Subject: Patrol robot for sewage pump rooms

We are an integrator. A regional sewage company wants a wheeled inspection robot in its pump rooms, to read gauges, find hot bearings, listen to pumps and sample the air between staff visits. We need 60 a year at about 25,000 euros each, with no more than 10,000 euros of tooling in all.

It may be 850 mm wide, 950 mm long, 1,300 mm high with the cameras in any position, and 100 kg. It must turn round in a 1.2 m aisle, pass over fittings 80 mm high between its wheels, climb and hold on wet 12 degree ramps, reach 0.9 m/s, and run six hours on a charge.

It carries a zoom and a thermal camera of up to 0.5 kg each, with the lenses never below 900 mm. They must aim all round without unwinding, from 25 degrees below level to straight up, and reach any new target in 4 s. Readings of hydrogen sulphide, methane, carbon monoxide and ammonia must reach 90 % in 30 s.

Staff work in these rooms. The robot must stop when either end touches someone, before anything solid presses on them, and have an emergency stop to EN ISO 13850. It must not tip when pushed with 100 N at 1 m height. A dead one must roll out by hand.

The rooms are damp, with splashes (IP54), -10 to 45 °C and traces of hydrogen sulphide. They are not classed as explosive.

Our 36 V docks are already installed. Each has two sprung pins, 80 mm apart and 335 mm above the floor, standing 60 mm proud of the dock's face with 10 mm of stroke. They press with up to 20 N each and carry 10 A. Allow for parking 10 mm off to either side.

Our fitters service on site, with hand tools.

---

## What the pump room asks of the wheels

I size the drive at the 100 kg limit, so each wheel carries 100 × 9.81 / 4 = 245 N.

- **Ramp, 12°:** 100 × 9.81 × sin 12° × 0.165 / 4 = 8.4 N m a wheel.
- **Turning on the spot, tyre friction 1:** the tyres scrub sideways 188 mm from the middle and are driven 332 mm from it. That asks 245 × 188 / 332 × 0.165 = 22.9 N m a wheel, and sizes the drive.
- **Push:** 100 N at 1 m is 56.5 N m at the deck, 435 mm up.

## Choices that the aisle, the gauges and the budget settle

| Question | Chosen | Alternative | Why it loses |
|---|---|---|---|
| Steering | Skid steer | Steered front axle | With 35° of lock, 376 / tan 35° + 384 = 921 mm outer radius at the rear axle alone: a circle of over 1.8 m |
| Driven wheels | Four | Two, with castors | With half the weight on driven wheels, the ramp asks friction 0.43 instead of 0.21 |
| Lens height | Fixed tower | Lifting mast | 1,300 mm already allows lenses at 1 m; a mast adds a drive, a seal and moving cables |
| Pan and tilt | Worm, 60:1 | 5:1 belt, same motor | 0.28 × 5 = 1.4 N m, less than tilt may need, and it drops without current |
| Body | Bent sheet | Moulded shells | Moulds this large would break the tooling budget |

## Wheels that do not load their gearboxes

Each wheel has a 200 W servo with a 50:1 planetary gearbox: 0.64 × 50 × 0.9 gives 28.8 N m, rated at 28, at 60 rpm. On a 330 mm tyre that is 1.04 m/s. The 0.5 N m brake holds 0.5 × 50 / 0.9 = 28 N m.

Scrubbing also bends the axle: 245 N × (165 + 31) mm = 48 N m at the outer bearing. A 20 mm axle sees 61 MPa there; the gearbox's own 14 mm shaft would see 178 MPa before its keyway is counted. So a separate axle runs in two 6204 bearings, 29 mm apart between centres. The outer one takes about 1.9 kN, against a static rating near 6.5 kN.

An Oldham coupling takes up the offset between axle and gearbox. Its keys bear 28 / 0.007 / (20 × 2) = 100 MPa, and 160 MPa at the 45 N m peak, before the clamped hubs take their share.

## A low tub under a deck that lifts off

The tub is an eight-sided sheet box, 538 × 738 mm, with its floor 100 mm up. The 15 kg battery lies between the axles. Two cross members form the walls of its bay and fold over into shelves that carry and cool the drivers. Two steel bars beside the battery, 5.7 kg in all, add weight low down: without them, 99 N at 1 m would tip the robot on the ramp.

The deck carries tower and head. Its 216 N closes a hollow seal, which takes about 120 N, and rests on twelve standoffs. Shims fill the gaps at the edge screws, so these clamp solid without bending the lips.

## Lenses at one metre

The tower is 210 × 334 mm and 353 mm high. Two flanges welded inside it stand metal to metal on the deck and are held by six M6, so the foam round its foot only seals. Under the 100 N push the worst screw pulls about 110 N. A microphone in the tower's front listens to the pumps; how well it hears them over the robot's own drives is to be tested.

The tilt axis is 1,014 mm up. At 30° down the windows drop to about 950 mm.

## Aiming without unwinding

Both axes use the same worm drive: a small stepper, a hardened worm and a stock bronze wheel. It gives 0.16 × 60 × 0.42 = 4 N m at speed; I rate it at 3. Tilt may need about 2 N m: an estimated 4.1 kg, with 30 mm allowed off balance, is 1.2 N m, and two 0.5 kg cameras 84 mm ahead add 0.8. The 4° lead angle locks the worm, so no brake is needed.

The teeth bear along a line, an estimated 180 MPa at 3 N m. The carrier slides 0.5 mm each way to take up wear.

Pan has no stop, so a slip ring carries two 24 V rails, RS-485 and Ethernet. The cameras sit on both ends of one hollow tilt shaft, and their leads run through its 16 mm bore to a loop in the head.

## Stopping against a shin

Lidar and ultrasonic sensors slow the robot to 0.25 m/s near anything they detect, which is also its only speed astern. A hollow rubber edge at each end gives 39 mm; the rear one stands 36 mm beyond the charging contacts.

It switches within 8 mm. The robot rolls 9 mm in 36 ms of reaction, then brakes at 0.35 g in 0.25² / (2 × 3.4) = 9 mm. That is 26 mm on the level, and an estimated 31 mm down a 15° slope at a tyre friction of 0.5. On a wet 12° ramp the rear edge's 36 mm need a friction of 0.39; if tests find less, the robot must go slower there. A safety relay handles edges, emergency stop and lidar field, and the robot's computer cannot bridge it.

A robot that only stopped could keep a person pinned to a wall. So after a touch the relay lets it creep straight off the pressed edge, for 2 s at no more than 0.1 m/s, while the other edge and the emergency stop stay live. Then it waits for a reset. This is to be tested.

## Damp, gas and the dock

The contacts are copper under 10 µm of nickel, because hydrogen sulphide tarnishes bare copper. The gas also enters through the tub's vent: the cable lugs behind the contacts are still bare copper and the boards have no coating in the model, so both need protecting before release. The contacts' flat faces are 26 mm across, which covers 10 mm of parking error. A diode keeps them dead off the dock, and a fuse guards against a short.

The gas cells face a membrane across a chamber of 34 × 34 × 2 mm = 2.3 cm³, kept small so that it fills quickly by diffusion.

## Materials and processes at 60 a year

| Pieces | Material | Process | What it asks of the shape |
|---|---|---|---|
| Tub, deck, tower, sheet brackets | Aluminium 5052-H32 | Laser, bend; main shells welded | Tabs set the tub's size; pressed-in nuts |
| Rims | Aluminium 5052-H32 | Spun | One mandrel for both halves |
| Bearing housings, collar, head frame, worm carriers | Aluminium 6061-T6 | Turned or milled | Paired bearing seats bored in one set-up |
| Camera housings | Aluminium 6063-T6 | Extruded, sawn | One section for both |
| Axles, wheel hubs | Steel C45 | Turned, keyways cut | |
| Ballast bars | Steel S235 | Sawn from 40 mm square bar, tapped, zinc plated | |
| Worms | 42CrMo4 | Turned, hardened, ground | |
| Spindle, tilt shaft | Stainless 303 | Turned | |
| Hood, head covers, sensor box | PA12 | Powder printed | No moulds |
| Contact block | Acetal | Milled | |
| Gaskets | EPDM, foam | Cut from sheet | Flat |

Gearmotors, bearings, battery, drivers, safety relay, computer, lidar, cameras, slip ring, tyres and safety edges are bought.

## Building and opening it

The tub is welded and coated. The drives go in through its sides, ballast, battery and electrics from above. Deck and tower are built beside it, the head on a bench. Then the deck comes down while five leads are drawn up through it.

For service, a fitter takes off the tower's cover (ten screws), pulls five plugs and undoes twelve deck screws. Two people lift off the 22 kg deck, which bares battery, drivers, fuses and boards.

## Check against the brief

| Target | Verdict |
|---|---|
| 850 × 950 mm | Met: 768 × 852 mm |
| 1,300 mm high | Met: 1,108 mm over the aerial; about 1,161 mm over the sun shield at mid tilt |
| 100 kg | Estimated 95 kg: 87 kg of parts, 2 kg of cables and 5.7 kg of ballast. That leaves 5 kg for the wider edges, scanner and pump; to be weighed |
| 1.2 m aisle | Turning circle under 1.05 m as drawn; 2 × √(384² + 426²) = 1,147 mm with the wider edges, which leaves 26 mm a side for drift in the turn; to be tested |
| 80 mm fittings | Met: 100 mm |
| 12° ramp | Torque and brakes met: 8.4 of 28 N m; wet grip to be tested. To clear the ramp's foot, the lowered edges must stay (426 - 188 - 165 × tan 6°) × tan 12° = 47 mm up; whether they then still meet a shoe is to be tested |
| 0.9 m/s | Met: 1.04 m/s, where the way is clear |
| Six hours | 36 V × 50 Ah / 220 W budgeted = 8.2 h; to be tested |
| Lenses above 900 mm | Met: about 950 mm at the lowest aim |
| Aim | Met: endless pan, -30° to +90°; toward the rear right the thin aerial rod crosses the picture, and the buyer is still to be asked whether it must be lowered |
| New target in 4 s | 180° / 60 and 120° / 40 take 3 s each, at once, which leaves 1 s to start and settle; to be tested |
| 0.5 kg cameras | Met: about 2 of 3 N m |
| Gas, 30 s | **Likely missed:** the chamber alone fills in an estimated 18 s, and the cells' own response comes on top, typically 30 s or more. A pump must draw air past the cells, and all four must be faster ones, which for ammonia may mean another kind of sensor; both to be tested |
| Stop on touch | **Missed in part:** the edges cover the middle 380 mm of 768; only the sensors guard the wheel corners, and the edges are deep enough only once these have slowed the robot to 0.25 m/s. Both edges must reach across the wheels, low enough there to meet a foot first, and the safety relay must hold the robot to 0.25 m/s unless a safety-rated scanner at shin height sees the way clear |
| EN ISO 13850 | Not shown: one button at the tower's back, 735 mm up, acts through the safety relay. Its performance level, and whether people in front need a second button, must be worked out; then to be tested |
| 100 N push | 95 × 9.81 × 0.188 / 1 m = 175 N on the level, with the weight central. On the ramp, 89 × 9.81 × (0.188 × cos 12° - 0.34 × sin 12°) / 1 m = 99 N without ballast, with the centre of gravity an estimated 0.34 m up. The ballast, 0.12 m up, adds 5.7 × 9.81 × (0.188 × cos 12° - 0.12 × sin 12°) / 1 m = 9 N, which makes 108 N. Each 10 mm that the weight lies off the middle takes 9 N away, and tower and lidar sit forward of it, so this isn't shown yet: the centre of gravity must be worked out from weighed parts, and battery, ballast and their close-fitting bay moved aft if the sum falls under 100 N; to be tested |
| Roll out by hand | A key switch frees the brakes, from an outside 24 V supply if the pack is dead; pushing force to be tested |
| IP54, -10 to 45 °C | To be tested. The pack should not be charged below freezing, and the docks are already installed, so a 100 W heating film in the pack takes their current first: 15 kg × 1 kJ/kg K × 15 K / 100 W = 38 min from -10 to 5 °C, and longer with losses |
| Dock | Met: contacts 80 mm apart, 335 mm up; the edge stays 14 mm off the dock at full pin stroke |
| Service with hand tools | Met, with two people for the deck |
| 25,000 and 10,000 euros | Not costed: parts and tooling must be quoted before release; served by bent sheet, printed covers, stock worm wheels, one rim mandrel and one housing section |

One more weak spot remains. The worm teeth are greased for life, so their wear needs an endurance test.

I have not yet put the wider and lower edges, the scanner at shin height, the relay's speed limit that depends on it, the pump, the faster gas cells and the protection of lugs and boards into the model that follows; all of them hold up its release.

design.py (build123d, millimetres) builds the pieces and their assembly, and ends with product, the parts list, where each made piece names the folder of its shop programs. Its other words: bodies: what moves as one, the first standing still; joins: how the copies of a body hold; joints: a tree, each at 0 in the pose drawn; couples: gears, screws, belts and cables; rolls: how it runs on the floor; cables: drawn only; order: each copy with the way it comes from, and how far; show: about six seconds of the product at work; along: threaded on before the wire is fixed; bends: pressed aside as the other moves; yearly: how many are made in a year; spec: the ratings, loads, sizes and flows of such a product; drives: what moves each axis; tools: tool points with their payload. Part 1 of 5:

FILE: design.py
"""Wheeled inspection patrol robot: four-wheel skid steer, sensor tower and pan-tilt camera head.

+x is the robot's left, -y its front; the origin lies on the floor amid the wheels.
"""
import math
from functools import cache

from build123d import *

# ---------------------------------------------------------------- standard threads
PITCH = {3: 0.5, 4: 0.7, 5: 0.8, 6: 1.0, 8: 1.25}
TAP_DRILL = {3: 2.5, 4: 3.3, 5: 4.2, 6: 5.0, 8: 6.8}
CLEAR = {3: 3.4, 4: 4.5, 5: 5.5, 6: 6.6, 8: 9.0}
DEEP = {3: 7, 4: 8}  # blind threads in aluminium
SINK = {3: 6.72, 4: 8.96, 5: 11.2}  # ISO 10642 heads
CLINCH = {3: 4.2, 4: 5.4, 5: 6.4, 6: 8.7}  # holes for self-clinching nuts
TIGHT, K5 = 0.02, 0.006  # interference of keys and pins, and of inner rings; outer rings stand still, and are a push fit in H7 seats
STANDOFF_HOLE = {3: 4.2, 4: 7.1}
ORING_GROOVE = (2.7, 1.5)  # squeezes a cord of 2 by 25 %
CORNER_SEAL = 1.4  # chamfer that squeezes a cord of 1 round a spigot by 18 %
CUT = Mode.SUBTRACT


def ring(d, count, first=45):
    """Evenly spaced spots on a circle."""
    return [(d / 2 * math.cos(a), d / 2 * math.sin(a)) for a in (math.radians(first + 360 * k / count) for k in range(count))]


def corners(dx, dy, x=0, y=0):
    """Four spots, dx and dy to each side of a middle."""
    return [(x + i * dx, y + j * dy) for i in (-1, 1) for j in (-1, 1)]


def moved(spots, x, y):
    return [(u + x, v + y) for u, v in spots]


# ---------------------------------------------------------------- tub and deck
THICK, THIN = 3, 2  # sheet; the inner bend radius is one thickness
TUB_X, TUB_Y, TUB_CLIP = 269, 369, 76  # half width, half length, clipped corners
TUB_BOTTOM, TUB_TOP = 100, 429
SIDE_T = 4  # the walls that carry the axles
RAMP_Y, RAMP_ANGLE = 275, 18  # the floor rises toward both ends
RIM_W = 16  # ledge for the deck gasket
FRONT_X = TUB_X - TUB_CLIP
INNER_X = TUB_X - SIDE_T
DIAGONAL = FRONT_X + TUB_Y - THICK * math.sqrt(2)  # x + y on the inside of a clipped corner
SIDE_Y = DIAGONAL - INNER_X
RAMP = math.tan(math.radians(RAMP_ANGLE))
NOSE_Z = TUB_BOTTOM + (TUB_Y - THICK - RAMP_Y) * RAMP
SIDE_Z = TUB_BOTTOM + (SIDE_Y - RAMP_Y) * RAMP
DECK_Z, DECK_LIP, DECK_GAP = 435, 22, 1  # the lips stand apart at the corners
DECK_SCREW_Z, DECK_SCREW_X, DECK_SCREW_Y = 420, (-135, 135), (-276, -92, 92, 276)
DECK_HOLE = 5  # the deck and the welded tub are drilled from one jig
# The deck's own weight, 216 N, closes its hollow seal (120 N) and sets it down on a standoff in the rim beside each screw.
# A slotted shim, chosen to fill the gap, is pushed up behind the lip at each screw, which then clamps lip, shim and wall solid
GASKET_T, GASKET_W, GASKET_GAP = 6, 9, 4  # flattened by a third
SEAT_INSET, SEAT_EAR_D, SHIM = 14, 18, (14, 12)
RIVET_NUT_D, RIVET_NUT_HEAD, RIVET_NUT_L = 6, 9, 11  # M4 with a countersunk head
RIB_L, RIB_W, RIB_H, RIB_Y = 490, 44, 24, (-180, -30)  # channels under the deck that carry the tower
RIB_TIES = [(-8, 0), (26, 0)]  # the lidar's leads are tied up to them
SHELF_Y, SHELF_W, SHELF_Z, SHELF_LIP = 121, 150, 290, 20  # cross members
TAB_L, TAB_PLAY, TAB_WELD, RIM_TAB_Y, SHELF_TAB_Y = 40, 0.3, 2, (-184, 184), 196  # rim and shelves lie in the walls on tabs, which set the size of the tub and are welded over
RIM_Z = DECK_Z - 2 * THICK - GASKET_GAP
BATTERY, BATTERY_Z = (380, 234, 180), TUB_BOTTOM + THICK + THIN
STRAP_X, STRAP_W, STRAP_L, STRAP_H, STRAP_HOLE_Y = 100, 44, 302, 18, 140
PAD = (30, 200, 7)  # foam, squeezed to 5: some 500 N each
BALLAST, BALLAST_X, BALLAST_SCREW_Y = (40, 225, 40), 219, 80  # steel bars beside the battery, 2.8 kg each; they pass the ears of the rim
BUMPER, BUMPER_Z = (380, 40, 57), 196  # a safety edge; the same at the rear
EDGE_WALL, EDGE_NOSE, EDGE_R = 3, 10, 14  # the contact strip lies in its nose, over a hollow 39 deep
M4_SINK, M5_SINK = (8, 5), (10, 6)  # counterbores for screw heads
EDGE_RAIL, EDGE_BARB, EDGE_SCREWS = (360, 24, 5), 0.6, [(x, 0) for x in (-165, -55, 55, 165)]
SONAR, SONAR_X, SONAR_Z, SONAR_SCREWS = (60, 22, 15), 157, 389, [(-23, 0), (23, 0)]
SONAR_BOX_Z, SONAR_BOX_SCREWS = 377, corners(30, 16)
PROBE_D, PROBE_S, PROBE_Z, CLIP_Z, CLIP_T, CLIP_SCREWS = 18, 49, 264, 327, 0.8, [(-15, 0), (15, 0)]
PROBE_HOLE_Z, LEAD_HOLE, LEAD_ROOM, LEAD_D = 392, 10, 16, 3
SWITCH_AT, RELEASE_AT, SOCKET_AT, PANEL_HOLE = (52, 378), (52, 318), (52, 240), 22.5  # on the clipped rear right corner, clear of the dock
VENT_AT, TOW_EYE_AT = (0, 390), (40, 180)  # on the rear wall; on both clipped rear corners, 55 behind the edge's nose
DOCK, DOCK_Z, DOCK_SCREWS, CONTACT_X, CONTACT_D = (170, 50, 15), 335, corners(75, 15), 40, 30  # the dock's sprung pins reach over the bumper
CONTACT_RING, LUG_T = 34, 1
CONTACT_NICKEL = 0.01  # plating of the copper contacts, against hydrogen sulphide

# Units on the shelves, as seen from above with the shelf's outer edge at +y
UNIT_Y, EAR_T = 201, 2.5
DRIVER, DRIVER_HOLES = (150, 96, 36), corners(69, 30)
CONVERTER, CONVERTER_X, CONVERTER_HOLES = (110, 76, 34), -172, corners(49, 26)
MOTION_BOARD, MOTION_X, MOTION_HOLES, STANDOFF = (110, 80), 165, corners(50, 35), 12
MOTION_PLUGS = {"supply": (-34, 31), "sonar": (8, 31), "probe": (30, 31), "drivers": (-34, -31), "computer": (-16, -31), "inertial": (8, -31), "relay": (30, -31)}
IMU_Y, IMU_HOLES = 139, [(-20, 0), (20, 0)]
CONTACTOR_AT, CONTACTOR_HOLES = (135, 208), [(0, -27), (0, 27)]
FUSE_AT, FUSE_HOLES = (205, 198), [(0, -42), (0, 42)]
GUARD, GUARD_AT, GUARD_HOLES = (70, 24, 20), (40, 138), [(-29, 0), (29, 0)]
PRECHARGE, PRECHARGE_AT = (70, 24, 16), (-40, 138)
TIE_HOLES, TIE_D = [(side * x, 139) for side in (-1, 1) for x in (140, 152, 228, 240)], 5  # in pairs, for cable ties
RAIL_AT, RAIL_L, RAIL_HOLES = (-163, 208), 170, [(-78, 0), (78, 0)]

# ---------------------------------------------------------------- wheel drive (z runs outward from the tub's side)
AXLE_Y, TYRE_R, TYRE_W, WHEEL_Z = 188, 165, 104, 63
KNOBS, KNOB_H, KNOB_ARC, CROWN = 46, 6, 5.5, 165  # the tread falls by z * z / CROWN toward its shoulders
KNOB_ROWS = [(1.5, 13), (16.5, 28), (31.5, 43)]  # square knobs
RIM_T, RIM_BORE, RIM_BEND = 2.5, 40, 4
RIM_DISH = [(RIM_BORE / 2, 0), (57, 0), (60, 20), (73, 24.5), (74, 39.5), (90, 43.5)]  # 6 inch bead seat
VALVE_Z, VALVE_D, VALVE_ANGLE = 10, 11.5, 22.5  # rim hole for the bent valve TR87 of the tube
WHEEL_BOLTS, RIM_BOLTS = ring(80, 4), ring(80, 4, 0)
HUB_D, HUB_T, HUB_NOSE, HUB_L = 100, 10, 30, 30
AXLE_D, STUB_D, STUB_L, COLLAR_D, COLLAR_L = 20, 14, 27, 26, 3
WHEEL_BEARING, BEARING_Z, SPACER_L = (20, 47, 14), -4, 15  # 6204
HUB_KEY, STUB_KEY = (6, 3.5, 22), (5, 3, 25)  # DIN 6885: width, depth in the shaft, length
WHEEL_SEAL = (30, 42, 7)  # DIN 3760
FLANGE_D, FLANGE_T, PILOT_D, PILOT_L, BARREL_D, HOUSING_L = 120, 9, 86, 20, 62, 48.5
HOUSING_BOLTS, BELL_BOLTS, GEARBOX_BOLTS = ring(106, 4), ring(74, 4, 0), ring(52, 4)
HOUSING_RING = 90
BELL_D, BELL_BORE, BELL_FLOOR, GEARBOX_PILOT, GEARBOX_SHOULDER = 84, 63, 8, 40, 5
# Oldham coupling: each hub is keyed and clamped on its shaft, against a shoulder. Both shafts end 1 inside their hubs, so that the slide is free.
# 20 of each key's flank bear: 100 MPa at 28 N m and 160 at the peak, before the clamp takes its share
COUPLING_D, COUPLING_HUB_L, COUPLING_GAP, SLIDE_PLAY, TONGUE = 38, STUB_L + 1, 11, 0.5, (8, 4)
CLAMP_X, CLAMP_SEAT, CLAMP_Z, CLAMP_SLIT = -11.5, 4, 10, 1.5
COLLAR_Z = BEARING_Z - COLLAR_L
GEARBOX_Z = COLLAR_Z - 2 * COUPLING_HUB_L - COUPLING_GAP - GEARBOX_SHOULDER
BELL_L = -PILOT_L - GEARBOX_Z
OUTER_BEARING_Z = BEARING_Z + WHEEL_BEARING[2] + SPACER_L
HUB_Z = OUTER_BEARING_Z + WHEEL_BEARING[2]
HUB_FACE = WHEEL_Z - RIM_T - HUB_Z
AXLE_END = HUB_Z + HUB_L - 1
STUB_END = COLLAR_Z - STUB_L
HUB_KEY_Z, STUB_KEY_Z = HUB_Z + HUB_L / 2, STUB_END + STUB_L / 2
SEAL_Z = HUB_Z + 2

# ---------------------------------------------------------------- tower
TOWER_R, TOWER_FRONT, TOWER_TOP, PAN_Y = 105, -230, 788, 10
TOWER_BACK, BACK_R = 104, 85  # the round back has a flat for the buttons
STOP_Z, RESET_Z, STOP_PLATE = 735, 660, (60, 1)
FOAM_T, FOAM_GAP, TOWER_GASKET_W = 3, 2, 3.5  # gaskets of tower and service cover, squeezed by 33 %
TOWER_Z = DECK_Z + FOAM_GAP
FOOT_Y, FOOT_H, FOOT_GAP = (-192, -15), 28, 0.4
TOWER_SCREWS = [(-177, 452), (-30, 452)]
# Two flanges are welded into the tower. They stand on the deck, metal to metal, and six M6 hold them down from below
SOLE_T, SOLE_Y, FRONT_SOLE_BOLTS, REAR_SOLE_BOLTS = 4, (-195, -10), [(-85, -212), (85, -212)], [(-80, 12), (80, 12), (-45, 75), (45, 75)]
FOOT_BOLTS, TRAY_BOLTS = [(x, y) for x in (-85, 85) for y in RIB_Y], [(40, -150), (40, -60)]
TRAY_Y, TRAY_H, TRAY_FOOT = (-190, -15), 312, 54
COMPUTER, COMPUTER_AT, COMPUTER_HOLES = (150, 120, 55), (-113, 560), corners(69, 40)
JUNCTION, JUNCTION_AT, JUNCTION_HOLES = (100, 24, 20), (-25, 560), [(-44, 0), (44, 0)]  # upright, beside the computer
RADIO, RADIO_AT, RADIO_HOLES = (86, 70, 26), (-145, 700), corners(37, 24)
PAN_BOARD_AT = (-56, 693)  # all on the side of the tray that faces the service cover
RISER_AT, RISER_HOLE = (0, 55), 40  # cable way through the deck
HATCH, HATCH_AT, HATCH_LAP = (180, 264), (-105, 617), 20  # service cover on the right
HATCH_SCREWS = corners(100, 142) + corners(100, 47) + [(0, -142), (0, 142)]
SPEAKER_AT, SPEAKER_D, SPEAKER_H, GRILLE_D, SPEAKER_HOLE, SPEAKER_SCREWS = (-117, 537), 154, 23, 142, 104, ring(126, 4)
GRILLE_HOLE, GRILLE_PITCH, GRILLE_T = 4, 8, 1
BLADE_AT, BLADE_L, BLADE_ANGLE = (-207, 613), 232, 41
BLADE_SCREWS, BLADE_SEAT = [(22, 0), (190, 0)], 10.5  # sunk into its face
TIE_MOUNT_AT = (-184, 682)  # the screw above the blade holds its lead inside
MIC_Z, MIC_D, MIC_FLANGE, MIC_H, MIC_HOLES, MIC_HOLE = 745, 50, 60, 15, [(0, 0), *ring(7, 6, 0)], 2
HOOD_W, HOOD_Z, HOOD_H, HOOD_WALL = 152, 588, 120, 3
HOOD_ROWS = [(24, 116, 54), (34, 114, 53), (43, 108, 50), (51, 97, 44), (57, 82, 36), (62, 67, 28), (69, 55, 23), (80, 51, 21)]  # height, depth, corner radius
HOOD_SCREWS = corners(68, 46, 0, HOOD_H / 2)
GAS_UNIT_Z, GAS_UNIT_SCREWS = 650, [(-35, 0), (35, 0)]
BOX, BOX_Z, BOX_WALL, BOX_STAND, LID_T = (72, 76, 67), 519, 2.5, 36, 9
BOX_VENTS, BOX_SCREWS, LID_SCREWS = [(0, 40), *corners(10.5, 7, 0, 28)], [(-18, 46), (18, 46)], corners(29, 31)
CELL_SCREWS = [(-22, 0), (22, 0)]
MEMBRANE, MEMBRANE_Z = (44, 44, 0.3), 31  # behind the vents
# The cells face the membrane across a chamber 2 deep, which a foam frame shuts off from the rest of the box.
# Its 2.3 cm3 fill through vents and membrane by diffusion, to 90 % in 18 s
CELL_D, CELL_SPOTS, CELL_HOLDER, CELL_BACK, CHAMBER, CELL_FOAM = 16, corners(8.5, 8.5), 40, -10, (34, 2), 3
CELL_Y = BOX_WALL - BOX[1] / 2 + MEMBRANE[2] + CHAMBER[1]
BRACKET_H, BRACKET_X, BRACKET_SCREWS = 72, 84, [(-76, 516), (76, 516), (-47, 574), (47, 574)]
BRACKET_Z, BOX_LEAD_Z = 510, 545
BRACKET_WINDOW = (-26, -10, 522, 574)  # in both webs
LIDAR_Y, LIDAR_D, LIDAR_H, LIDAR_SCREWS = -287, 98, 73, ring(60, 4)
LIDAR_SEAMS = (20, 28)  # of its base, and under its window
LIDAR_RING, NECK_RING, BASE_RING = 70, 175, 186  # bores of O-rings
ROD_AT, ROD_D, ROD_TOP = (-300, 145), 13, 1108
# The rod stands on a bracket on the right wall, 85 clear of the camera head's sweep
# Its spring foot folds at 5 N m. Even with the foot held stiff, 50 N at the tip would be only 70 MPa in the bracket
ROD_Z, ROD_BRACKET, ROD_SCREWS, ROD_LEAD_Z, ROD_LEAD_HOLE = 395, (60, 8), [(u, z) for u in (-20, 20) for z in (345, 376)], 356, 12
ROD_HOLE, ROD_STUD, ROD_SPRING = 12.5, 17, (28, 70)
NECK_D, NECK_BORE, NECK_H, NECK_BOLTS = 184, 140, 18, ring(158, 4)
COLLAR_OD, COLLAR_ID, COLLAR_H, COLLAR_FLOOR, COLLAR_SCREWS = 212, 190, 74, 6, ring(199, 6, 0)
BASE_Z = TOWER_TOP + NECK_H + COLLAR_H

# ---------------------------------------------------------------- worm drive of pan and tilt
# z is the wheel's axis; the worm lies along y at x = WORM_X, with its motor toward -y.
# The wheel is a stock one, throated for a worm of 14. Its teeth bear along a line 8.5 long: 180 MPa at 3 N m and 230 at 5, with one tooth alone.
# The backlash is 0.1 degrees as drawn. The carrier slides 0.5 mm each way under its screws, which takes up 0.36 mm of play and wear at the teeth; they are greased for life.
MODULE, TEETH, PRESSURE, BACKLASH, WHEEL_FACE, WHEEL_D = 1, 60, 20, 0.05, 8, 63
WORM_D, WORM_L, WORM_SHANK = 14, 20, 11
WORM_X, LEAD = (MODULE * TEETH + WORM_D) / 2, math.pi * MODULE  # a lead angle of 4 degrees: it locks itself
WORM_BEARING, WORM_ENDS, WORM_SET_Y = (8, 19, 6), (-36, 28), -23  # 698
WHEEL_HUB_D, WHEEL_HUB_L = 38, 12
MOUNT_Z, CARRIER_BASE, CARRIER_W, MOTOR_Y, PLATE_T, POST_Y = 22, 8, 24, -38, 9, (21, 30)
NEMA, NEMA_PILOT, NEMA_HOLES, STEPPER_L = 42, 22, corners(15.5, 15.5), 34  # NEMA 17
PILOT_PLAY = 0.4  # the motor finds its place by its shaft in the worm, and is then screwed down
CARRIER_SCREWS, CARRIER_TAP, CARRIER_HOLE, POST_HOLE = [(WORM_X, -33.5), (WORM_X, 25.5)], 7, 5, 15
CARRIER_X, PAN_CARRIER_SCREWS = (WORM_X - CARRIER_W / 2, WORM_X + NEMA / 2), [(52.5, -16), (52.5, 14)]  # that of pan is screwed on from below
KEY_WAY_AT, KEY_WAY_D = (-WORM_X - NEMA_HOLES[-1][0], NEMA_HOLES[-1][1]), 6.5  # lets the motor's fourth screw and its key through
READER_SCREWS, READER_GAP = [(28.5, -15), (28.5, 15)], 0.8
SHAFT_D, SHOULDER_D, HEAD_BEARING, RING_SPACER = 25, 28, (25, 37, 7), 12  # 6805
WORM_SEAT, HEAD_SEAT = WORM_BEARING[1] + 0.02, HEAD_BEARING[1]  # the worm's outer rings are set in retaining compound, with no end play
ENCODER, ENCODER_SEAT = (40, 8), 30  # the ring sits on a boss of the wheel, and carries no load
ENCODER_Z = (WHEEL_FACE + ENCODER[1]) / 2
CAP_D, CAP_T, CAP_SPIGOT, CAP_SEAL, CAP_SCREWS = 56, 6, 5, (35, 4), ring(46, 4)

# ---------------------------------------------------------------- head (from where the pan and tilt axes cross)
PAN, TILT, HEAD_Z = -36, 7, 1014
BASE_T, BASE_BOSS_D, BASE_BOSS, BASE_NECK_D, BASE_NECK = 6, 136, 10, 78, 23
PAN_WHEEL_Z = BASE_Z - BASE_BOSS - MOUNT_Z
PAN_BEARING_Z = BASE_Z - BASE_BOSS + 2
SPINDLE_D, SPINDLE_T, SPINDLE_L, SPINDLE_BORE, SPINDLE_TAIL, SPINDLE_SCREWS = 60, 6, 99, 17, 8, ring(46, 4)
SLIP_Z, SLIP_SCREWS, SLIP_FOOT_SCREWS, SLIP_LEG_X = 810, ring(44, 3, 60), [(-58, -12), (-58, 12)], -46
ROTOR_Z, ROTOR_L, ROTOR_D, SLIP_D, SLIP_FLANGE_D = -19.5, 37, 16, 32, 54  # of the slip ring
# Only its stator is screwed down. The rotor stands 1.5 clear all round in the spindle, whose slot takes it along by its pin
ROTOR_ROOM, DRIVE_PIN, DRIVE_PIN_Z, DRIVE_SLOT = (19, 14), (3, 12), 28, (4, 7)  # diameter and depth; diameter and reach; height on the rotor; width and depth
FRAME_X, FRAME_Y, FRAME_Z, FRAME_R = 52, 45, (-100, 45), 12
WINDOW_X, WINDOW_Z, WINDOW_R = 40, (-84, 38), 8.5  # the room in the frame
COVER_SCREWS = [(x, z) for x in (-46, 46) for z in (-72, 8)]
COVER_ROWS = [(0, 0, 0, 0), (7, 0.5, 0.5, 0), (13, 2.5, 2.5, 0.5), (18, 6, 6, 1.5), (22, 11, 11, 3), (25, 17, 17, 5), (26, 21, 21, 7)]  # depth; drawn in at the sides, top and bottom
COVER_WALL, COVER_FOAM, COVER_GAP, COVER_STOP = 2.5, 2, 1.4, 6  # foam, squeezed by 30 % down to a stop round each screw
SEAL_T, SEAL_GAP = 1, 0.8  # rubber gaskets of the camera housings, squeezed by 20 % with 0.5 N m on their screws
HEAD_BOARD, HEAD_BOARD_Z, HEAD_BOARD_Y, HEAD_BOARD_HOLES = (72, 100), -32, 60, corners(31, 45)
HEAD_PLUGS = {"supply": (-17, -42), "drive": (-4, -42), "drive out": (7, -42), "motor": (18, -42), "encoder": (-18, 42), "zoom": (1, 42), "thermal": (19, 42)}
STOP_PINS, STOP_PIN = [(-31, -11.3), (31, -11.3)], (4, 20)  # met 3 degrees past the tilt range
STOP_HOLE = STOP_PIN[0] - TIGHT
STOP_COLLAR_D, STOP_COLLAR_L, STOP_ANGLE = 44, 10, 60
SHAFT_L, SHAFT_BORE, SHAFT_SLOT, SHAFT_SLOT_X, FLAT = 168, 16, (24, 12), 15, (7, 0.5)
# Each camera has two leads of its own, for power and Ethernet, whose plugs (JST GH, 10 x 4.2 at most) pass hub, bore and slot.
# They are plugged in inside the head: at its board, and at two couplers on the frame's wall, where the slip ring's leads end
COUPLER, COUPLER_AT, CAMERA_SOCKETS, CAMERA_SOCKET_Y = (18, 10, 6), [(6, -62), (6, -50)], [(0, -24), (0, -8)], 50
TILT_HUB_D, TILT_HUB_T, TILT_HUB_SPIGOT, TILT_HUB_SCREWS = 58, 11, 32, ring(44, 4)
TILT_HUB_SLEEVE, DIMPLE = (30, 16), 4  # the hub reaches into the housing; two cone points in dimples lock it to the shaft
# The shaft's ends are stepped down, so that their O-rings pass 1.2 clear of the set screws' threads and enter their bores by a cone
SHAFT_END_D, SHAFT_STEP_ANGLE, HUB_CONE = 22, 30, (1.5, 20)  # the cone's place and angle
SHAFT_GROOVE = (19.6, 2, 79)  # for an O-ring 19 x 1.5 under each hub: diameter, width, place
POD_X, POD_W, POD_Z, POD_L, POD_CLIP, POD_WALL = 120, 100, (-68, 44), 172, 8, 3  # camera housings
POD_H, POD_MID = POD_Z[1] - POD_Z[0], (POD_Z[0] + POD_Z[1]) / 2
POD_SCREWS = corners(POD_W / 2 - 9, POD_H / 2 - 9)
POD_FRONT_T, POD_BACK_T, FRONT_EDGE, BACK_EDGE = 10, 6, 3, 2
LENS_Z, PANE_D, PANE_T, PANE_SEAT, APERTURE = -17, 50, 3, 0.5, 42
SLED_Z, SLED_L, SLED_TOP, CAMERA_SCREWS = -47, 70, 26, corners(15, 20)
WIPER_AT, WIPER_PARK, WIPER_L, WIPER_SWEEP, WIPER_LIFT, SERVO_SCREWS = (-26, 36), -8, 51, 70, 9, [(-13, -8), (22, -8)]
WIPER_PRESS, WIPER_SEAL = 0.3, (8.5, 2)  # its lip is bent by so much; seat of the shaft's O-ring
# The arm is a leaf spring, bent 2.5 degrees further than it sits: 1 N on the middle of the blade, which rocks on it
ARM_T, ARM_W, ARM_KNEE, ARM_ANGLE, ARM_FREE, BLADE_SPAN = 0.5, 8, 12, 5, 2.5, (22, 70)
DAYLIGHT_AT, DAYLIGHT_D = (12, 38), 10
LAMP, LAMP_AT, LAMP_SCREWS = (46, 78, 30), (-16, -19), [(0, -25), (0, 25)]
SHIELD_Y, SHIELD_FOOT, SHIELD_L, SHIELD_ANGLE, SHIELD_W, SHIELD_SCREWS = -62, 32, 70, 20, 108, [(-25, -44), (25, -44)]


# ================================================================ features
def top(z=0):
    return Plane.XY.offset(z)


def under(z=0):
    return Plane((0, 0, z), (1, 0, 0), (0, 0, -1))


def front(y=0):
    return Plane((0, y, 0), (1, 0, 0), (0, -1, 0))


def rear(y=0):
    return Plane((0, y, 0), (-1, 0, 0), (0, 1, 0))


def left(x=0):
    return Plane((x, 0, 0), (0, 1, 0), (1, 0, 0))


def right(x=0):
    return Plane((x, 0, 0), (0, -1, 0), (-1, 0, 0))


def flip(spots, u=-1, v=1):
    return [(u * a, v * b) for a, b in spots]


def on(face, spots, lift=0):
    """Places on a face, with z out of it."""
    base = face.location if isinstance(face, Plane) else face
    return [base * Pos(u, v, lift) for u, v in spots]


def turn(*profile, mode=Mode.ADD):
    """Revolves a profile of (radius, z) about z."""
    with BuildSketch(Plane.XZ) as section:
        Polygon(*profile, align=None)
    revolve(section.sketch, Axis.Z, mode=mode)


def prism(face, outline, height, mode=Mode.ADD, r=0):
    """Extrudes an outline out of a face, or into it if the height is negative."""
    with BuildSketch(face) as section:
        Polygon(*outline, align=None)
        if r:
            fillet(section.vertices(), r)
    extrude(section.sketch, height, dir=face.z_dir, mode=mode)


def rectangle(u0, u1, v0, v1):
    return [(u0, v0), (u1, v0), (u1, v1), (u0, v1)]


def block(x, y, z, mode=Mode.ADD, r=0):
    """A box between two limits each way, with upright edges rounded by r."""
    prism(top(z[0]), rectangle(*x, *y), z[1] - z[0], mode, r)


def span(size, middle=0):
    return middle - size / 2, middle + size / 2


def clipped(half_x, half_y, clip):
    """A rectangle with its corners cut off at 45 degrees."""
    quarter = [(half_x, half_y - clip), (half_x - clip, half_y)]
    return quarter + flip(quarter[::-1]) + flip(quarter, -1, -1) + flip(quarter[::-1], 1, -1)


def boss(face, spots, d, height):
    with Locations(*on(face, spots)):
        Cylinder(d / 2, height, align=(Align.CENTER, Align.CENTER, Align.MIN))


def drill(face, spots, d, depth):
    with Locations(*on(face, spots)):
        Cylinder(d / 2, depth, align=(Align.CENTER, Align.CENTER, Align.MAX), mode=CUT)


def tap(face, spots, m, depth):
    """Blind thread; the drill goes three pitches further."""
    drill(face, spots, m, depth)
    drill(face, spots, TAP_DRILL[m], depth + 3 * PITCH[m])


def countersink(face, spots, m, depth):
    drill(face, spots, CLEAR[m], depth)
    with Locations(*on(face, spots)):
        Cone(m / 2, SINK[m] / 2, (SINK[m] - m) / 2, align=(Align.CENTER, Align.CENTER, Align.MAX), mode=CUT)


def slot(face, spot, length, width, depth, angle=0):
    with BuildSketch(face) as section:
        with Locations(spot):
            SlotOverall(length, width, rotation=angle)
    extrude(section.sketch, -depth, mode=CUT)


def ring_groove(face, bore):
    """The groove of an O-ring with this bore and a cord of 2."""
    with BuildSketch(face) as section:
        Circle((bore + 2 + ORING_GROOVE[0]) / 2)
        Circle((bore + 2 - ORING_GROOVE[0]) / 2, mode=CUT)
    extrude(section.sketch, -ORING_GROOVE[1], mode=CUT)


def seal_chamfer(face, d):
    with Locations(face.location):
        Cone(d / 2, d / 2 + CORNER_SEAL, CORNER_SEAL, align=(Align.CENTER, Align.CENTER, Align.MAX), mode=CUT)


def folded(face, path, t, length, r=None):
    """Sheet t thick that lies to the left of a path and is bent at its corners, extruded from the face."""
    points = [Vector(*p) for p in path]
    ways = [(b - a).normalized() for a, b in zip(points, points[1:])]
    normals = [Vector(-w.Y, w.X) for w in ways]
    pairs = zip(normals[:1] + normals, normals + normals[-1:])
    other = [p + (a + b) * t / (1 + a.dot(b)) for p, (a, b) in zip(points, pairs)]
    with BuildSketch(face) as section:
        Polygon(*[(p.X, p.Y) for p in points + other[::-1]], align=None)
        for k in range(1, len(path) - 1):
            inside, outside = (other[k], points[k]) if ways[k - 1].cross(ways[k]).Z > 0 else (points[k], other[k])
            fillet(section.vertices().sort_by_distance(inside)[0], r or t)
            fillet(section.vertices().sort_by_distance(outside)[0], (r or t) + t)
    if length:
        extrude(section.sketch, length, dir=face.z_dir)
    return section.sketch


def sleeve(bore, outside, length, edge=0.3):
    """The profile of a plain ring with its edges broken."""
    a, b = bore / 2, outside / 2
    return [(a + edge, 0), (b - edge, 0), (b, edge), (b, length - edge), (b - edge, length), (a + edge, length), (a, length - edge), (a, edge)]


def keyway(bore, key):
    """Width, and distance of its floor from the axis, in a hub."""
    return key[0] + 0.02, bore / 2 + key[0] - key[1] + 0.3


# ================================================================ tub
def wing(side=1):
    """The outer face of a clipped front corner; its x runs along the wall, its y is the height."""
    return Plane((side * FRONT_X, -TUB_Y, 0), (1, side, 0), (side, -1, 0))


END_NUTS, SIDE_NUTS = ([(u, DECK_SCREW_Z) for u in spots] for spots in (DECK_SCREW_X, DECK_SCREW_Y))


def rivet_holes(face, spots, depth):
    drill(face, spots, RIVET_NUT_D, depth)
    with Locations(*on(face, spots)):
        Cone(RIVET_NUT_D / 2, RIVET_NUT_HEAD / 2, (RIVET_NUT_HEAD - RIVET_NUT_D) / 2, align=(Align.CENTER, Align.CENTER, Align.MAX), mode=CUT)


def tub_end():
    """An end wall with its two clipped corners, and the holes of its bumper and ultrasonic sensors."""
    root = 2 * THICK * math.tan(math.radians(22.5))
    length = (INNER_X - FRONT_X + TUB_Y - SIDE_Y) / math.sqrt(2)
    tip = (FRONT_X + length / math.sqrt(2), length / math.sqrt(2) - TUB_Y)
    folded(top(NOSE_Z), [(-tip[0], tip[1]), (-FRONT_X, -TUB_Y), (FRONT_X, -TUB_Y), tip], THICK, TUB_TOP - NOSE_Z)
    for side in (-1, 1):
        prism(wing(side), flip([(root + 1, NOSE_Z), (length, SIDE_Z), (length, NOSE_Z)], side), -THICK)
    face = front(-TUB_Y)
    prism(face, rectangle(*span(TAB_L + TAB_PLAY), RIM_Z, TUB_TOP), -THICK, CUT)
    rivet_holes(face, END_NUTS, THICK)
    drill(face, moved(EDGE_SCREWS, 0, BUMPER_Z), CLINCH[5], THICK)
    drill(face, [(0, BUMPER_Z), (-SONAR_X, SONAR_Z), (SONAR_X, SONAR_Z)], LEAD_HOLE, THICK)
    drill(face, moved(SONAR_SCREWS, -SONAR_X, SONAR_Z) + moved(SONAR_SCREWS, SONAR_X, SONAR_Z), CLEAR[3], THICK)


def make_tub_front():
    with BuildPart() as wall:
        tub_end()
        drill(front(-TUB_Y), moved(SONAR_BOX_SCREWS, 0, SONAR_BOX_Z), CLEAR[4], THICK)
        drill(wing(), moved(CLIP_SCREWS, PROBE_S, CLIP_Z), CLINCH[3], THICK)
        drill(wing(), [(PROBE_S, PROBE_HOLE_Z)], LEAD_HOLE, THICK)
    return wall.part


def make_tub_rear():
    with BuildPart() as wall:
        tub_end()
        face = front(-TUB_Y)
        drill(wing(), [SWITCH_AT, RELEASE_AT, SOCKET_AT], PANEL_HOLE, THICK)
        for side in (-1, 1):
            drill(wing(side), flip([TOW_EYE_AT], side), CLEAR[8], THICK)
        drill(face, [VENT_AT], 12.2, THICK)
        drill(face, moved(DOCK_SCREWS, 0, DOCK_Z), CLINCH[5], THICK)
        drill(face, [(-CONTACT_X, DOCK_Z), (CONTACT_X, DOCK_Z)], CONTACT_D, THICK)
    return wall.part


def tub_side():
    half = [(RAMP_Y, TUB_BOTTOM), (SIDE_Y, SIDE_Z), (SIDE_Y, TUB_TOP)]
    prism(top(), half + flip(half[::-1]), -SIDE_T)
    for y in (-AXLE_Y, AXLE_Y):
        drill(top(), [(y, TYRE_R)], PILOT_D + 0.4, SIDE_T)
        drill(top(), moved(HOUSING_BOLTS, y, TYRE_R), CLINCH[6], SIDE_T)
    for y in RIM_TAB_Y:
        block(span(TAB_L + TAB_PLAY, y), (RIM_Z, TUB_TOP), (-SIDE_T, 0), CUT)
    for y in (-SHELF_TAB_Y, SHELF_TAB_Y):
        block(span(TAB_L + TAB_PLAY, y), (SHELF_Z - THICK, SHELF_Z + TAB_WELD), (-SIDE_T, 0), CUT)
    rivet_holes(top(), SIDE_NUTS, SIDE_T)


def make_tub_side():
    with BuildPart() as wall:
        tub_side()
    return wall.part


def make_tub_right_side():
    with BuildPart() as wall:
        tub_side()
        drill(top(), moved(ROD_SCREWS, -ROD_AT[1], 0), CLINCH[5], SIDE_T)
        drill(top(), [(-ROD_AT[1], ROD_LEAD_Z)], ROD_LEAD_HOLE, SIDE_T)
    return wall.part


# The bracket's y points away from the wall, and its z down.
ROD_BRACKET_HOLES = [(under(), [(0, ROD_AT[0] + TUB_X)], ROD_HOLE), (front(), [(u, ROD_Z - z) for u, z in ROD_SCREWS], CLEAR[5]), (front(), [(0, ROD_Z - ROD_LEAD_Z)], ROD_LEAD_HOLE + 6)]


def make_rod_bracket():
    """A length of extruded angle, as long as its legs."""
    leg, t = ROD_BRACKET
    with BuildPart() as bracket:
        prism(left(-leg / 2), [(0, 0), (leg, 0), (leg, t), (t, t), (t, leg), (0, leg)], leg)
        for holes in ROD_BRACKET_HOLES:
            drill(*holes, t)
    return bracket.part


def make_tub_floor():
    with BuildPart() as floor:
        half = [(RAMP_Y, TUB_BOTTOM), (TUB_Y - THICK, NOSE_Z)]
        folded(left(-INNER_X), flip(half[::-1]) + half, THICK, 2 * INNER_X)
        cos = math.cos(math.radians(RAMP_ANGLE))
        for end in (-1, 1):
            ramp = Plane((0, end * RAMP_Y, TUB_BOTTOM), (end, 0, 0), (0, -end * RAMP, 1))
            corner = [(INNER_X + 1, (SIDE_Y - 1 - RAMP_Y) / cos), (INNER_X + 1, (TUB_Y - RAMP_Y) / cos), (DIAGONAL - TUB_Y, (TUB_Y - RAMP_Y) / cos)]
            for side in (-1, 1):
                prism(ramp.offset(-1), flip(corner, side), THICK + 2, CUT)
        countersink(under(TUB_BOTTOM), corners(BALLAST_X, BALLAST_SCREW_Y), 4, THICK)
    return floor.part


def ledge(inset, half_x=INNER_X):
    """The inside of the tub's walls, drawn in by so much."""
    x, y = half_x - inset, TUB_Y - THICK - inset
    return clipped(x, y, x + y - DIAGONAL + inset * math.sqrt(2))


DECK_SEATS = [(x, end * (TUB_Y - THICK - SEAT_INSET)) for end in (-1, 1) for x in DECK_SCREW_X] + [(side * (INNER_X - SEAT_INSET), y) for side in (-1, 1) for y in DECK_SCREW_Y]


def make_tub_rim():
    with BuildPart() as rim:
        prism(top(), ledge(0), THICK, r=THICK + 1)
        for y in RIM_TAB_Y:
            block((-TUB_X, TUB_X), span(TAB_L, y), (0, THICK))
        block(span(TAB_L), (-TUB_Y, TUB_Y), (0, THICK))
        prism(top(), ledge(RIM_W), THICK, CUT, r=10)
        boss(top(), DECK_SEATS, SEAT_EAR_D, THICK)
        drill(top(THICK), DECK_SEATS, STANDOFF_HOLE[4], THICK)
    return rim.part


DECK_X, DECK_Y = TUB_X + DECK_GAP + THICK, TUB_Y + DECK_GAP + THICK
DECK_LIPS = [(face, [(u, DECK_SCREW_Z) for u in spots]) for face, spots in (
    (front(-DECK_Y), DECK_SCREW_X), (rear(DECK_Y), DECK_SCREW_X), (left(DECK_X), DECK_SCREW_Y), (right(-DECK_X), DECK_SCREW_Y))]


def make_deck():
    flat = [Vector(*p) for p in ledge(-DECK_GAP, TUB_X - THICK)]
    with BuildPart() as deck:
        prism(top(DECK_Z), [(p.X, p.Y) for p in flat], -THICK)
        for a, b in zip(flat, flat[1:] + flat[:1]):
            along = (b - a).normalized()
            edge = Plane(b - along * 0.5, (along.Y, -along.X, 0), -along)
            folded(edge, [(2 * THICK, DECK_Z - DECK_LIP), (2 * THICK, DECK_Z), (-1, DECK_Z)], THICK, (b - a).length - 1)
            lip = Plane(a + Vector(along.Y, -along.X) * 2 * THICK, along, (along.Y, -along.X, 0))
            prism(lip, rectangle(-1, (b - a).length + 1, DECK_Z - DECK_LIP, DECK_Z - 2 * THICK - 1), -THICK)
        for face, spots in DECK_LIPS:
            drill(face, spots, DECK_HOLE, THICK)
        drill(top(DECK_Z), FOOT_BOLTS + TRAY_BOLTS, CLINCH[6], THICK)
        drill(top(DECK_Z), [RISER_AT], RISER_HOLE, THICK)
        drill(top(DECK_Z), moved(LIDAR_SCREWS, 0, LIDAR_Y), CLEAR[4], THICK)
        drill(top(DECK_Z), [(0, LIDAR_Y)], 20, THICK)
        drill(top(DECK_Z), FRONT_SOLE_BOLTS + REAR_SOLE_BOLTS, CLEAR[6] + 0.4, THICK)
    return deck.part


def make_deck_rib():
    with BuildPart() as rib:
        folded(left(-RIB_L / 2), [(-RIB_W / 2, RIB_H), (-RIB_W / 2, 0), (RIB_W / 2, 0), (RIB_W / 2, RIB_H)], THIN, RIB_L)
        drill(top(THIN), RIB_TIES, TIE_D, THIN)
    return rib.part


def shelf():
    """A cross member: a wall of the battery bay, folded over into a shelf that cools a driver."""
    edge = SHELF_Y + SHELF_W
    folded(left(-INNER_X), [(edge, SHELF_Z - SHELF_LIP), (edge, SHELF_Z), (SHELF_Y, SHELF_Z), (SHELF_Y, TUB_BOTTOM + THICK)], THICK, 2 * INNER_X)
    block((-TUB_X, TUB_X), span(TAB_L, SHELF_TAB_Y), (SHELF_Z - THICK, SHELF_Z))
    drill(top(SHELF_Z), [(-STRAP_X, STRAP_HOLE_Y), (STRAP_X, STRAP_HOLE_Y)], CLINCH[6], THICK)
    drill(top(SHELF_Z), moved(DRIVER_HOLES, 0, UNIT_Y), CLINCH[4], THICK)
    drill(top(SHELF_Z), TIE_HOLES, TIE_D, THICK)
    drill(front(SHELF_Y), [(x, 225) for x in (-160, -80, 0, 80, 160)], 50, THICK)


def make_front_shelf():
    with BuildPart() as part:
        shelf()
        drill(top(SHELF_Z), moved(CONVERTER_HOLES, CONVERTER_X, UNIT_Y), CLINCH[4], THICK)
        drill(top(SHELF_Z), moved(MOTION_HOLES, MOTION_X, UNIT_Y), STANDOFF_HOLE[3], THICK)
        drill(top(SHELF_Z), moved(IMU_HOLES, 0, IMU_Y), CLINCH[3], THICK)
    return part.part


REAR_UNIT_HOLES = moved(CONTACTOR_HOLES, *CONTACTOR_AT) + moved(FUSE_HOLES, *FUSE_AT) + moved(GUARD_HOLES, *GUARD_AT) + moved(GUARD_HOLES, *PRECHARGE_AT)


def make_rear_shelf():
    with BuildPart() as part:
        shelf()
        drill(top(SHELF_Z), REAR_UNIT_HOLES + moved(RAIL_HOLES, *RAIL_AT), CLINCH[4], THICK)
    return part.part


def make_battery_cradle():
    x = BATTERY[0] / 2 + 2 + THIN
    with BuildPart() as cradle:
        folded(front(90), [(-x, 30), (-x, 0), (x, 0), (x, 30)], THIN, 180)
        prism(top(THIN), rectangle(-150, 150, -55, 55), -THIN, CUT, r=15)
    return cradle.part


def make_battery_strap():
    with BuildPart() as strap:
        folded(front(STRAP_L / 2), [(-STRAP_W / 2, STRAP_H), (-STRAP_W / 2, 0), (STRAP_W / 2, 0), (STRAP_W / 2, STRAP_H)], THIN, STRAP_L)
        drill(top(THIN), [(0, -STRAP_HOLE_Y), (0, STRAP_HOLE_Y)], CLEAR[6], THIN)
    return strap.part


def make_ballast_bar():
    with BuildPart() as bar:
        block(span(BALLAST[0]), span(BALLAST[1]), (0, BALLAST[2]))
        tap(under(), [(0, -BALLAST_SCREW_Y), (0, BALLAST_SCREW_Y)], 4, 10)
    return bar.part


def make_battery_pad():
    with BuildPart() as pad:
        block(span(PAD[0]), span(PAD[1]), (0, PAD[2]), r=4)
    return pad.part


DOCK_R, CONTACT_SPOTS, CONTACT_HOLE = 6, [(-CONTACT_X, 0), (CONTACT_X, 0)], 8.2


def make_contact_block():
    with BuildPart() as part:
        block(span(DOCK[0]), span(DOCK[1]), (0, DOCK[2]), r=DOCK_R)
        drill(top(DOCK[2]), DOCK_SCREWS, CLEAR[5], DOCK[2])
        drill(top(DOCK[2]), DOCK_SCREWS, *M5_SINK)
        drill(top(DOCK[2]), CONTACT_SPOTS, CONTACT_HOLE, DOCK[2])
        for at in on(under(), CONTACT_SPOTS):
            ring_groove(Plane(at), CONTACT_RING)
    return part.part


CONTACT = [(0, -29), (3.2, -29), (4, -28.2), (4, 0), (CONTACT_D / 2, 0), (CONTACT_D / 2, 4), (CONTACT_D / 2 - 2, 6), (0, 6)]  # M8 stud


def make_charging_contact():
    with BuildPart() as contact:
        turn(*CONTACT)
    return contact.part


def board(size, holes):
    with BuildPart() as bare:
        block(span(size[0]), span(size[1]), (0, 1.6), r=3)
        drill(top(1.6), holes, 3.2, 1.6)
    return bare.part


def make_motion_board():
    return board(MOTION_BOARD, MOTION_HOLES)


SPIGOT_R, SEAT_R = BELL_BORE / 2 - 0.02, WHEEL_BEARING[1] / 2
HOUSING_END, CIRCLIP_D, CIRCLIP_Z = -PILOT_L - 4, 49.5, (BEARING_Z - 2, BEARING_Z - 0.15)  # groove for DIN 472 47
HOUSING_INBOARD = [(SPIGOT_R - 0.5, HOUSING_END), (SPIGOT_R, HOUSING_END + 0.5), (SPIGOT_R, -PILOT_L), (PILOT_D / 2 - 1, -PILOT_L), (PILOT_D / 2, 1 - PILOT_L), (PILOT_D / 2, 0), (FLANGE_D / 2 - 0.5, 0), (FLANGE_D / 2, 0.5)]
HOUSING_OUTBOARD = [(BARREL_D / 2 - 1, HOUSING_L), (BARREL_D / 2, HOUSING_L - 1), (BARREL_D / 2, FLANGE_T), (FLANGE_D / 2 - 1, FLANGE_T), (FLANGE_D / 2, FLANGE_T - 1)]
HOUSING_SEAT = [(SEAT_R + 1, HOUSING_END), (SEAT_R, HOUSING_END + 1), (SEAT_R, HUB_Z), (18, HUB_Z)]
HOUSING_SEAL = [(WHEEL_SEAL[1] / 2 + 0.4, HOUSING_L), (WHEEL_SEAL[1] / 2, HOUSING_L - 0.8), (WHEEL_SEAL[1] / 2, SEAL_Z), (18, SEAL_Z)]


def make_bearing_housing():
    with BuildPart() as housing:
        turn(*HOUSING_INBOARD, *HOUSING_OUTBOARD[::-1], *HOUSING_SEAL, *HOUSING_SEAT[::-1])
        turn(*rectangle(SEAT_R - 1, CIRCLIP_D / 2, *CIRCLIP_Z), mode=CUT)
        ring_groove(under(), HOUSING_RING)
        drill(top(FLANGE_T), HOUSING_BOLTS, CLEAR[6], FLANGE_T)
        drill(top(FLANGE_T), BELL_BOLTS, CLEAR[5], FLANGE_T + PILOT_L)
    return housing.part


BELL_OUTSIDE = [(BELL_D / 2 - 0.5, BELL_L), (BELL_D / 2, BELL_L - 0.5), (BELL_D / 2, 0.5), (BELL_D / 2 - 0.5, 0)]
BELL_INSIDE = [(BELL_BORE / 2 + 0.5, BELL_L), (BELL_BORE / 2, BELL_L - 0.5), (BELL_BORE / 2, BELL_FLOOR), (GEARBOX_PILOT / 2, BELL_FLOOR), (GEARBOX_PILOT / 2, 0.5), (GEARBOX_PILOT / 2 + 0.5, 0)]
BELL_TAP, AXLE_TAP = 14, 15


def make_motor_bell():
    with BuildPart() as bell:
        turn(*BELL_OUTSIDE, *BELL_INSIDE[::-1])
        tap(top(BELL_L), BELL_BOLTS, 5, BELL_TAP)
        drill(top(BELL_FLOOR), GEARBOX_BOLTS, CLEAR[5], BELL_FLOOR)
    return bell.part


AXLE_LONG = [(AXLE_D / 2 - 1, AXLE_END), (AXLE_D / 2 - 0.01, AXLE_END - 1), (AXLE_D / 2 - 0.01, HUB_Z + 1), ((AXLE_D + K5) / 2, HUB_Z), ((AXLE_D + K5) / 2, BEARING_Z), (COLLAR_D / 2, BEARING_Z)]
AXLE_SHORT = [(STUB_D / 2 - 0.6, STUB_END), (STUB_D / 2 - 0.01, STUB_END + 0.6), (STUB_D / 2 - 0.01, STUB_END + STUB_L), (COLLAR_D / 2, STUB_END + STUB_L)]
KEYWAYS = [(AXLE_D, HUB_KEY, HUB_KEY_Z), (STUB_D, STUB_KEY, STUB_KEY_Z)]
AXLE_SPACER = sleeve(AXLE_D + 0.1, COLLAR_D, SPACER_L)


def make_axle():
    with BuildPart() as axle:
        turn((0, AXLE_END), *AXLE_LONG, *AXLE_SHORT[::-1], (0, STUB_END))
        tap(top(AXLE_END), [(0, 0)], 8, AXLE_TAP)
        for d, key, z in KEYWAYS:
            slot(left(d / 2), (0, z), key[2], key[0] - TIGHT, key[1], 90)
    return axle.part


def make_axle_spacer():
    with BuildPart() as spacer:
        turn(*AXLE_SPACER)
    return spacer.part


HUB_INBOARD = [(HUB_NOSE / 2 - 1, 0), (HUB_NOSE / 2, 1.8), (HUB_NOSE / 2, HUB_FACE - HUB_T), (HUB_D / 2 - 1, HUB_FACE - HUB_T), (HUB_D / 2, HUB_FACE - HUB_T + 1)]
HUB_OUTBOARD = [(RIM_BORE / 2 - 1.2, HUB_L), (RIM_BORE / 2 - 0.2, HUB_L - 1), (RIM_BORE / 2 - 0.2, HUB_FACE), (HUB_D / 2 - 0.5, HUB_FACE), (HUB_D / 2, HUB_FACE - 0.5)]
HUB_BORE = sleeve(AXLE_D, HUB_D, HUB_L, 0.5)
NUT_HOLE = 14

def make_wheel_hub():
    with BuildPart() as hub:
        turn(*HUB_INBOARD, *HUB_OUTBOARD[::-1], *HUB_BORE[5:], HUB_BORE[0])
        width, floor = keyway(AXLE_D, HUB_KEY)
        block((0, floor), span(width), (0, HUB_L), CUT)
        drill(top(HUB_FACE), WHEEL_BOLTS, 8, HUB_T)
        drill(top(HUB_FACE), RIM_BOLTS, NUT_HOLE, HUB_T)
    return hub.part


VALVE_R = RIM_DISH[1][0] + (RIM_DISH[2][0] - RIM_DISH[1][0]) * VALVE_Z / RIM_DISH[2][1]
VALVE_SEAT = Rot(0, 0, VALVE_ANGLE) * Plane((VALVE_R, 0, VALVE_Z), (0, 1, 0), (-RIM_DISH[2][1], 0, RIM_DISH[2][0] - RIM_DISH[1][0])).location


def rim_section():
    return folded(Plane.XZ, RIM_DISH[::-1], RIM_T, 0, RIM_BEND)


def rim_dish():
    revolve(rim_section(), Axis.Z)
    drill(top(), WHEEL_BOLTS, CLEAR[8], RIM_T)
    drill(top(), RIM_BOLTS, CLEAR[6], RIM_T)


def make_rim_half():
    with BuildPart() as rim:
        rim_dish()
        drill(VALVE_SEAT * Pos(0, 0, 1), [(0, 0)], VALVE_D, RIM_T + 2)
    return rim.part


def make_inner_rim_half():
    with BuildPart() as rim:
        rim_dish()
    return rim.part


def make_tyre():
    crown = lambda z: TYRE_R - max(z * z - KNOB_ROWS[0][1] ** 2, 0) / CROWN
    bead = [(88, 31), (75.9, 31), (76.5, 40.2), (78.6, 41.5), (90, 43.6)]
    tread = [(141, 47), (149, 40), (155.5, 30), (TYRE_R - KNOB_H, 15)]
    with BuildPart() as tyre:
        with BuildSketch(Plane.XZ):
            with BuildLine():
                for side in (-1, 1):
                    Polyline(flip(bead, 1, side))
                    ThreePointArc(flip([bead[-1], (118, TYRE_W / 2), tread[0]], 1, side))
                    ThreePointArc(flip([bead[0], (116, TYRE_W / 2 - 6), (138, 38)], 1, side))
                Polyline(*tread, *flip(tread[::-1], 1, -1))
                ThreePointArc((138, -38), (TYRE_R - 2 * KNOB_H, 0), (138, 38))
            make_face()
        revolve(axis=Axis.Z)
        knobs = []
        for row, (a, b) in enumerate(KNOB_ROWS):
            for side in (-1, 1):
                root = [(crown(b) - 11, b + 4), (crown(b) - 12, b - 3)] if b == KNOB_ROWS[-1][1] else [(crown(b) - KNOB_H - 1.5, b)]
                with BuildSketch(Plane.XZ, mode=Mode.PRIVATE) as knob:
                    Polygon(*flip([(crown(a) - KNOB_H - 1.5, a), (crown(a), a), (crown(b), b), *root], 1, side), align=None)
                one = revolve(knob.sketch, Axis.Z, KNOB_ARC, mode=Mode.PRIVATE)
                knobs += [Rot(0, 0, 360 / KNOBS * (k + (row + (side > 0)) % 2 / 2 + 0.15)) * one for k in range(KNOBS)]
        add(knobs, clean=False)
    return tyre.part


# ================================================================ tower
def tower_plan(inset, front_y):
    """Flat in front and round behind."""
    with BuildSketch(mode=Mode.PRIVATE) as plan:
        Polygon(*rectangle(inset - TOWER_R, TOWER_R - inset, front_y, TOWER_BACK - inset), align=None)
        fillet(plan.vertices().group_by(Axis.Y)[-1], BACK_R - inset)
    return plan.sketch


def make_tower_gasket():
    with BuildPart() as gasket:
        for inset, mode in ((THIN - TOWER_GASKET_W, Mode.ADD), (THIN, CUT)):
            extrude(tower_plan(inset, TOWER_FRONT + inset), FOAM_T, dir=(0, 0, 1), mode=mode)
    return gasket.part


def make_tower_shell():
    with BuildPart() as shell:
        for inset, mode in ((0, Mode.ADD), (THIN, CUT)):
            extrude(Pos(0, 0, TOWER_Z) * tower_plan(inset, TOWER_FRONT + THICK), TOWER_TOP - THICK - TOWER_Z, dir=(0, 0, 1), mode=mode)
        fillet(shell.edges().filter_by(Axis.X).group_by(Axis.Z)[-1].group_by(Axis.Y)[0], THICK)
        speaker, hatch = left(TOWER_R), left(THIN - TOWER_R)
        drill(speaker, [SPEAKER_AT], SPEAKER_HOLE, THIN)
        drill(speaker, moved(SPEAKER_SCREWS, *SPEAKER_AT), CLEAR[4], THIN)
        drill(speaker, [BLADE_AT], 12.2, THIN)
        drill(speaker.location * Pos(*BLADE_AT) * Rot(0, 0, BLADE_ANGLE), BLADE_SCREWS, CLINCH[4], THIN)
        drill(speaker, [TIE_MOUNT_AT], CLEAR[4], THIN)
        drill(rear(TOWER_BACK), [(0, STOP_Z), (0, RESET_Z)], PANEL_HOLE, THIN)
        prism(hatch, rectangle(*span(HATCH[0], HATCH_AT[0]), *span(HATCH[1], HATCH_AT[1])), -THIN, CUT, r=12)
        drill(hatch, moved(HATCH_SCREWS, *HATCH_AT), STANDOFF_HOLE[4], THIN)
        for face in (speaker, hatch):
            drill(face, TOWER_SCREWS, CLEAR[4], THIN)
    return shell.part
